**Background**

Builders of low-voltage switchboards carry their copper busbars on upright carriers behind the equipment. They need a busbar support fixing rail: a horizontal cross member between the rear uprights of a 600 mm cabinet section, supplied with its fixings. Rails work in pairs, 800 mm apart, bridged by rigid carriers. Each carrier holds all the bars in one insulator.

**Goals**

- Carry half of a 400 N load of bars, insulators and carriers. The middle of the bars stands 150 mm in front of the rails. One carrier at midspan may bring the whole load.
- No permanent set, and less than 1 mm of sag in any direction.
- Carrier positions every 15 mm or closer over the middle 375 mm.
- Mounting face level with the uprights' front faces within 0.5 mm.
- Fitted and removed from the front with hand tools, leaving no chips near live parts.
- Mass under 0.5 kg with fixings.
- Cost under €4 a kit, at 3,000 kits a year.

**Constraints**

- Uprights: 2 mm steel with plain 5.4 mm holes on a 25 mm grid. Fixing holes are 475 mm apart, and the clear opening is at least 459 mm. Inner edges have a radius of 3 mm or more.
- Carriers follow the same grid in both directions. Light ones use M6 thread-forming screws; heavy ones use M6 cage nuts, which need 9.5 mm square holes in 1.7 to 2.6 mm sheet.
- Room, fixings included: 550 mm long, 55 mm high, 15 mm behind the uprights' front faces and 8 mm in front.
- Dry indoor air. The rail is earthed through its fixings, with 0.1 ohm at most to the earth terminal (IEC 61439).
- System: 400 V, 50 kA for one second (105 kA peak), bars at 185 mm centres, carriers at most 300 mm apart.
- Maker: a sheet-metal shop with stock tooling only and no paint line.

The designer's answer:

**What the bars do to one rail**

Each rail takes 200 N downwards, in the plane of its mounting face. The bars stand 150 mm forward, so their weight also tries to tip the carriers. The pair resists this with a pull on the upper rail and a push on the lower one: 400 × 150 / 800 = 75 N, square to the face. The brief's case puts both loads at midspan, on a span of 475 mm between fixings. That is the worst place for the channel, though not for the tabs.

Short-circuit force must stay out of the rail. At 105 kA peak, two bars push apart with 2×10⁻⁷ × 105,000² × 0.3 / 0.185 = 3.6 kN per carrier. These forces cancel inside the insulator that holds all the bars. The rail is therefore sized for weight only, and single-pole insulators must never stand directly on it.

**Why a channel and not a flat bar**

The 75 N load decides the section, because it bends the rail in its weak direction. A flat bar 48 mm wide is the cheapest idea. At 4 mm thick it would sag 3 mm even without holes. It would also be too thick for the cage nuts.

A closed tube is stiff enough, but it leaves no access behind the face for nuts. An open channel gives both stiffness and access, so I fold two flanges back from a flat web.

The section is 48 mm high and 13 mm deep in 2 mm sheet. Across a square and the pilot in line with it in the other row, it keeps a second moment of area of about 1,530 mm⁴ in the weak direction. Bending sag is then 75 × 475³ / (48 × 210,000 × 1,530) = 0.52 mm. By the same sum, a channel only 10 mm deep would sag about 1.1 mm and miss the target.

The cage nuts and the mass limit fix the sheet. Stock of 1.5 mm is too thin for the nuts. Stock of 3 mm is too thick for them and would take the kit well past 0.5 kg.

**Getting the face flush with the uprights**

The rail has to be fixed from the front, so its ends must lap the front faces of the uprights. If the web simply ran on over them, it would stand one sheet thickness proud. Instead, each end carries a tab stepped forward by 2 mm. The tab's rear face then lies level with the web's front face, and a carrier can lie across rail and upright alike.

The channel is 448 mm long, which leaves 5.5 mm at each end in the smallest opening. The step must also fit inside that opening. An upright's inner edge may be 8 mm from its holes, and its 3 mm radius leaves a flat seat reaching 5 mm inboard of them. The tab is flat to 5.6 mm inboard, so it seats fully.

Each tab is 21 mm wide and ends 8 mm beyond its hole, which makes the rail 491 mm long. Its upper edge is set 4.5 mm in from the flange's outer face. That keeps the step 0.5 mm clear of the start of the flange bend. The 7 mm fixing hole gives an M6 screw 0.5 mm of float all round.

**Two kinds of carrier fixing on one grid**

Two rows of holes lie 25 mm apart. In each row, round 5.4 mm pilots for thread-forming screws repeat every 25 mm, and 9.5 mm squares for cage nuts sit midway between them. Were both rows alike, a carrier tied to a single kind could move only in steps of 25 mm, against the 15 mm asked for. So the lower row has its squares below the upper row's pilots, and its pilots below the squares. Each kind then comes every 12.5 mm in one row or the other, and every carrier can move in steps of 12.5 mm. One tied to a single kind has one fixing per rail. Squares every 12.5 mm in the same row would leave only 3 mm of steel between them, and pilots alone would shut out the heavy carriers.

The upper row has 18 pilots and 17 squares. The lower row has 19 pilots and 16 squares, with round holes in the two end square positions. The fixing holes continue the upper row, one pitch beyond its last pilots.

**Zinc, earth and the price**

The rail must conduct through its fixings, so paint would have to be masked or scraped off at each tab. Galvanising after punching would narrow the pilots and add an outside step. Pre-galvanised DX51D sheet arrives protected, conducts at the surface and suits the price. Its cut edges stay bare, which is acceptable in dry indoor air. I take its yield as 140 MPa, the low design value for this grade.

**Punched flat, then folded on one die**

A progressive die would make the rail quickly. But a die at an assumed €30,000, spread over five years and 15,000 rails, adds €2 each, half the cost aim. The rails are instead turret-punched in a nest with standard tools, then bent on a press brake. Few hole sizes keep the tool changes down.

All bends use a stock 10 mm V-die, which sets the shape of the step. The die's shoulder is 5 mm from the bend line. A 45 degree ramp rising 2 mm would be under 3 mm long, so its first bend would fall into the die opening. At 16 degrees the ramp is 2 / sin 16° = 7.3 mm long, and the first bend clears the shoulder.

The inside bend radius is 2 mm, one thickness, so that the zinc does not craze. The rear corners of both flanges are rounded to 3 mm.

**Two screws that cut no chips**

Nuts behind the uprights would need access from the rear, and tapping the holes would make chips. Bought M6 × 14 thread-forming screws press their own thread into the plain holes. The tab and upright together are 4 mm thick, and the screw has 11 mm of shank behind its tapered lead, so full thread passes right through.

The collar is 11.5 mm across and covers the 7 mm hole. It reaches 5.75 mm inboard, just past the start of the tab's flat, where the surface falls away by about 0.05 mm at most, with the screw hard over in its hole.

At 5 N m I estimate 2.7 kN of clamp per screw, still to be tested. With friction of 0.15, two screws hold 2 × 2,700 × 0.15 = 810 N against the 200 N weight.

**Order of work**

1. Punch the blank, break it out of the sheet and brush off the burrs.
2. Step both tabs, then fold both flanges with a die no longer than the channel.
3. Gauge the fixing centres and pack the rail with two screws.
4. On site, start both screws, level the rail and tighten them.
5. Fit the second rail, then the carriers, insulators and bars. Check torque and earth continuity.

**Check against the brief**

- **Permanent set: to be tested.** At midspan, bending gives 54 MPa from the 75 N and 18 MPa from the 200 N, 72 MPa together before twist. With the load on the lower row, a tab sees about 85 MPa of combined bending and twist. The local peak at the tab's root is estimated at 127 MPa, which is close to the 140 MPa yield. A lone carrier 187.5 mm off midspan would put 425 / 475 of the load on one tab instead of half, and take the 85 MPa to about 150 MPa. The tabs must be widened unless the buyer confirms that a lone carrier stays at midspan.
- **Sag: to be tested.** Bending gives 0.52 mm. Twist and the tabs bring the estimate to 0.7 mm, against 1 mm.
- **Carrier positions: met; the hold of a single fixing is to be tested.** Pilots come every 12.5 mm over 425 mm, and squares every 12.5 mm over 400 mm, against 15 mm over 375 mm. Carriers tied to one kind have one fixing per rail, whose hold must be tested before release.
- **Flush face: to be tested.** It is level as drawn; the brake work is gauged on the first rail.
- **Front fitting without chips: met.** Two screws, driven and withdrawn from the front with a T30 driver, press their thread without cutting.
- **Mass: met.** 0.44 kg with screws, under the 0.5 kg limit.
- **Room: met.** 491 mm long and 48 mm high, 13 mm behind the uprights' faces and 6 mm in front with the screw heads. The room is 550, 55, 15 and 8 mm.
- **Uprights and grid: met.** Fixing centres are 475 mm, and the tabs seat in a 459 mm opening.
- **Earth resistance: to be tested** on the fitted rail.
- **Short circuit: to be tested.** The bar forces cancel by reasoning only; the switchboard's 50 kA test must confirm it.
- **Cost: not costed.** Pre-galvanised sheet and stock tools serve it, but the shop's price for 3,000 kits a year must be set against €4 before release.

These limits and open points remain:

- **Pairs only.** Alone, with the full 150 mm overhang, each tab would see 200 × 150 / 2 = 15,000 N mm of twist, or more than 500 MPa of shear. Taking one rail off under load leaves the other with all 400 N and twice that twist, so the fitting instructions must have the bars and carriers taken off first.
- **Sharp-edged uprights** need an opening of 464 mm.
- **Squares near the bends.** They start 2.75 mm from the bend radius and could distort, so a cage nut must be tried on the first rail before release.
- **Thin thread.** Two millimetres of upright gives a short thread, which overtightening can strip. The fitting instructions must call for a torque driver set to 5 N m, and a stripping test in a 2 mm upright must prove that setting before release.
- **Earth bond only.** The rail's fixings do not replace the earth bar.

design.py (build123d, millimetres) builds the pieces and their assembly, and ends with product, the parts list, where each made piece names the folder of its shop programs. Its other words: joins: how the copies of a body hold; order: each copy with the way it comes from, and how far; stands: false if it is held, hung or bolted down; mounted: what a wall, door or bench holds; hosted: borne by the machine named in part_of; part_of: the larger machine; carries: the load of its use; yearly: how many are made in a year; spec: the ratings, loads, sizes and flows of such a product; tools: tool points with their payload.

FILE: design.py
from math import atan2, cos, degrees, radians, tan

from build123d import *


# Channel
THICKNESS = 2
BEND_RADIUS = 2
CHANNEL_LENGTH = 448
WIDTH = 48
HEIGHT = 13
CORNER_RADIUS = 3

# Hole rows, on the 25 mm cabinet grid of IEC 60917
PITCH = 25
ROW_Y = PITCH / 2
SQUARE = 9.5  # takes M6 cage nuts, as in IEC 60297 racks
PILOT_D = 5.4  # DIN 7500 pilot for M6 thread-forming screws in 2 mm steel
FAR_PILOTS = 18
FAR_SQUARES = FAR_PILOTS - 1
NEAR_PILOTS = FAR_SQUARES  # the near row swaps the two kinds, so that each comes every half pitch
NEAR_SQUARES = NEAR_PILOTS - 1
END_PILOT_SPAN = (FAR_PILOTS - 1) * PITCH  # near row: round holes in place of the end squares

# Tabs, which bolt to the frame's uprights on the same grid
LENGTH = 491
FIXING_SPAN = 19 * PITCH
FIXING_D = 7  # ISO 273 coarse clearance for M6
TAB_WIDTH = 21
TAB_FAR_Y = 19.5
TAB_NEAR_Y = TAB_FAR_Y - TAB_WIDTH
JOGGLE_X = 224.5
JOGGLE_RISE = THICKNESS  # the tabs' undersides lie level with the web's face
JOGGLE_ANGLE = 16
JOGGLE_RUN = JOGGLE_RISE / tan(radians(JOGGLE_ANGLE))
UPRIGHT_EDGE = 8  # at most, from an upright's holes to its inner edge of R3 or more
FRAME_OPENING = FIXING_SPAN - 2 * UPRIGHT_EDGE

# Rails work in pairs, webs upright, bridged by rigid carriers that keep them from twisting.
# Each carrier holds all bars in one insulator, within which their short-circuit forces cancel;
# single-pole insulators must not stand directly on the rail.
RAIL_SPACING = 800  # between the rails of a pair
STAND_OFF = 150  # from the webs to the middle of the bars
WEIGHT = 200  # newtons of bars, insulators and carriers on each rail
PULL = 2 * WEIGHT * STAND_OFF / RAIL_SPACING  # the overhang pulls the upper rail out and pushes the lower one in

# Screw: pan head with collar; its three-lobed DIN 7500 M6 shank is drawn round
SCREW_D = 6
SCREW_PITCH = 1
SCREW_LENGTH = 14
LEAD_LENGTH = 3
TIP_D = 4
COLLAR_D = 11.5
COLLAR_HEIGHT = 1
HEAD_D = 9
HEAD_HEIGHT = 4
HEAD_RADIUS = 1.5
RECESS_D = 5.6  # ISO 10664 size 30
RECESS_CORE_D = 4
RECESS_LOBE_D = 2.3
RECESS_DEPTH = 2.4

STANDING_AT = (183.5, 7)
LYING_AT = (201, -3)
LYING_HEADING = 50
LYING_TILT = degrees(atan2((COLLAR_D - SCREW_D) / 2, SCREW_LENGTH - LEAD_LENGTH))
LYING_Z = HEIGHT + COLLAR_D / 2 * cos(radians(LYING_TILT))


def make_rail():
    with BuildPart() as rail:
        # Channel, open side down
        with BuildSketch(Plane.YZ.offset(-CHANNEL_LENGTH / 2)):
            RectangleRounded(WIDTH, 2 * HEIGHT, BEND_RADIUS + THICKNESS)
            offset(amount=-THICKNESS, mode=Mode.SUBTRACT)
            split(bisect_by=Plane.ZX)
        extrude(amount=CHANNEL_LENGTH)
        fillet(rail.edges().filter_by(Axis.Y).group_by(Axis.Z)[0], CORNER_RADIUS)

        # Joggled tabs, drawn along the middle of the sheet
        middle = HEIGHT - THICKNESS / 2
        with BuildSketch(Plane.XZ.offset(-TAB_FAR_Y)):
            with BuildLine():
                FilletPolyline(
                    (CHANNEL_LENGTH / 2, middle),
                    (JOGGLE_X, middle),
                    (JOGGLE_X + JOGGLE_RUN, middle + JOGGLE_RISE),
                    (LENGTH / 2, middle + JOGGLE_RISE),
                    radius=BEND_RADIUS + THICKNESS / 2,
                )
            trace(line_width=THICKNESS)
        tab = extrude(amount=TAB_WIDTH, dir=(0, -1, 0))
        mirror(tab, about=Plane.YZ)

        # Both hole rows, and the fixing holes in line with the far one
        with BuildSketch(Plane.XY.offset(HEIGHT - THICKNESS)):
            with Locations((0, ROW_Y)):
                with GridLocations(PITCH, 0, FAR_PILOTS, 1):
                    Circle(PILOT_D / 2)
                with GridLocations(PITCH, 0, FAR_SQUARES, 1):
                    Rectangle(SQUARE, SQUARE)
                with GridLocations(FIXING_SPAN, 0, 2, 1):
                    Circle(FIXING_D / 2)
            with Locations((0, -ROW_Y)):
                with GridLocations(PITCH, 0, NEAR_PILOTS, 1):
                    Circle(PILOT_D / 2)
                with GridLocations(PITCH, 0, NEAR_SQUARES, 1):
                    Rectangle(SQUARE, SQUARE)
                with GridLocations(END_PILOT_SPAN, 0, 2, 1):
                    Circle(PILOT_D / 2)
        extrude(amount=THICKNESS + JOGGLE_RISE, mode=Mode.SUBTRACT)
    return rail.part


def make_screw():
    with BuildPart() as screw:
        # Shank with tapered lead, collar and head
        with BuildSketch(Plane.XZ) as profile:
            Polygon(
                (0, -SCREW_LENGTH),
                (TIP_D / 2, -SCREW_LENGTH),
                (SCREW_D / 2, LEAD_LENGTH - SCREW_LENGTH),
                (SCREW_D / 2, 0),
                (COLLAR_D / 2, 0),
                (COLLAR_D / 2, COLLAR_HEIGHT),
                (HEAD_D / 2, COLLAR_HEIGHT),
                (HEAD_D / 2, HEAD_HEIGHT),
                (0, HEAD_HEIGHT),
                align=None,
            )
            fillet(profile.vertices().group_by(Axis.Y)[-1].sort_by(Axis.X)[-1], HEAD_RADIUS)
        revolve(axis=Axis.Z)

        # Six-lobe recess
        with BuildSketch(Plane.XY.offset(HEAD_HEIGHT)):
            Circle(RECESS_D / 2)
            with PolarLocations((RECESS_CORE_D + RECESS_LOBE_D) / 2, 6):
                Circle(RECESS_LOBE_D / 2, mode=Mode.SUBTRACT)
        extrude(amount=-RECESS_DEPTH, mode=Mode.SUBTRACT)
    return screw.part


if __name__ == "__main__":
    rail = make_rail()
    screw = make_screw()
    assembly = Compound(children=[
        Location((0, 0, 0)) * rail,  # Rail-1
        Location((*STANDING_AT, HEIGHT + HEAD_HEIGHT), (180, 0, 0)) * screw,  # Screw-1
        Location((*LYING_AT, LYING_Z), (0, 0, LYING_HEADING)) * Rot(Y=90 - LYING_TILT) * screw,  # Screw-2
    ])

product = {
    "name": "Busbar support fixing rail",
    "yearly": 3000,
    "part_of": "low-voltage switchboard",
    "pieces": {
        # Stock DX51D+Z275, taken at the 140 MPa yield that EN 1993-1-3 allows for it
        "Rail": {"folder": "rail", "material": "galvanised steel DX51D", "finish": "zinc steel"},
        "Screw": {
            "bought": "thread-forming screw DIN 7500 M6 x 14, pan head with collar, T30, "
                      "case hardened to 450 HV, zinc plated",
            "material": "case-hardening steel C15",
            "finish": "zinc steel",
            "grams": 5,
            "hosted": True,  # forms its thread in the switchboard's upright
            # A right-hand M6 x 1 thread that cold-forms its mate and cuts no chips
            "threads": [{"male": True, "d": SCREW_D, "pitch": -SCREW_PITCH,
                         "from": [0, 0, 0], "to": [0, 0, -SCREW_LENGTH]}],
        },
    },
    # As supplied; on site each screw goes through a tab into an upright, at 5 N m
    "joins": [["Screw-1", "Rail-1", "rests"], ["Screw-2", "Rail-1", "rests"]],
    "order": [
        {"put": ["Rail-1"]},
        {"put": ["Screw-1", "Screw-2"], "from": [0, 0, 1], "travel": 30},
    ],
    "stands": False,
    "mounted": ["Rail-1"],  # held at its two tabs only
    "carries": [{"on": ["Rail-1"], "newtons": WEIGHT, "way": [0, -1, 0]},
                {"on": ["Rail-1"], "newtons": PULL, "way": [0, 0, 1]}],
    "spec": {
        "size": [LENGTH, WIDTH, None],
        "grams": 440,
        "mates": [["Rail-1", f"holes {FIXING_SPAN}"], ["Rail-1", f"holes {PITCH}"],
                  ["Rail-1", f"frame opening {FRAME_OPENING}"],
                  ["Screw-1", f"M{SCREW_D}"], ["Screw-2", f"M{SCREW_D}"]],
        "swap": {"pull": [0, 0, 1], "grip": "Rail-1", "release": "two screws", "live": False, "tools": True},
        # Ratings of the busbar system, with all-pole insulators on carriers 300 apart at most; the rail is earthed
        "volts": 400, "amps": 1600, "hz": 50, "ka": 50, "watts_lost": 0,
    },
}
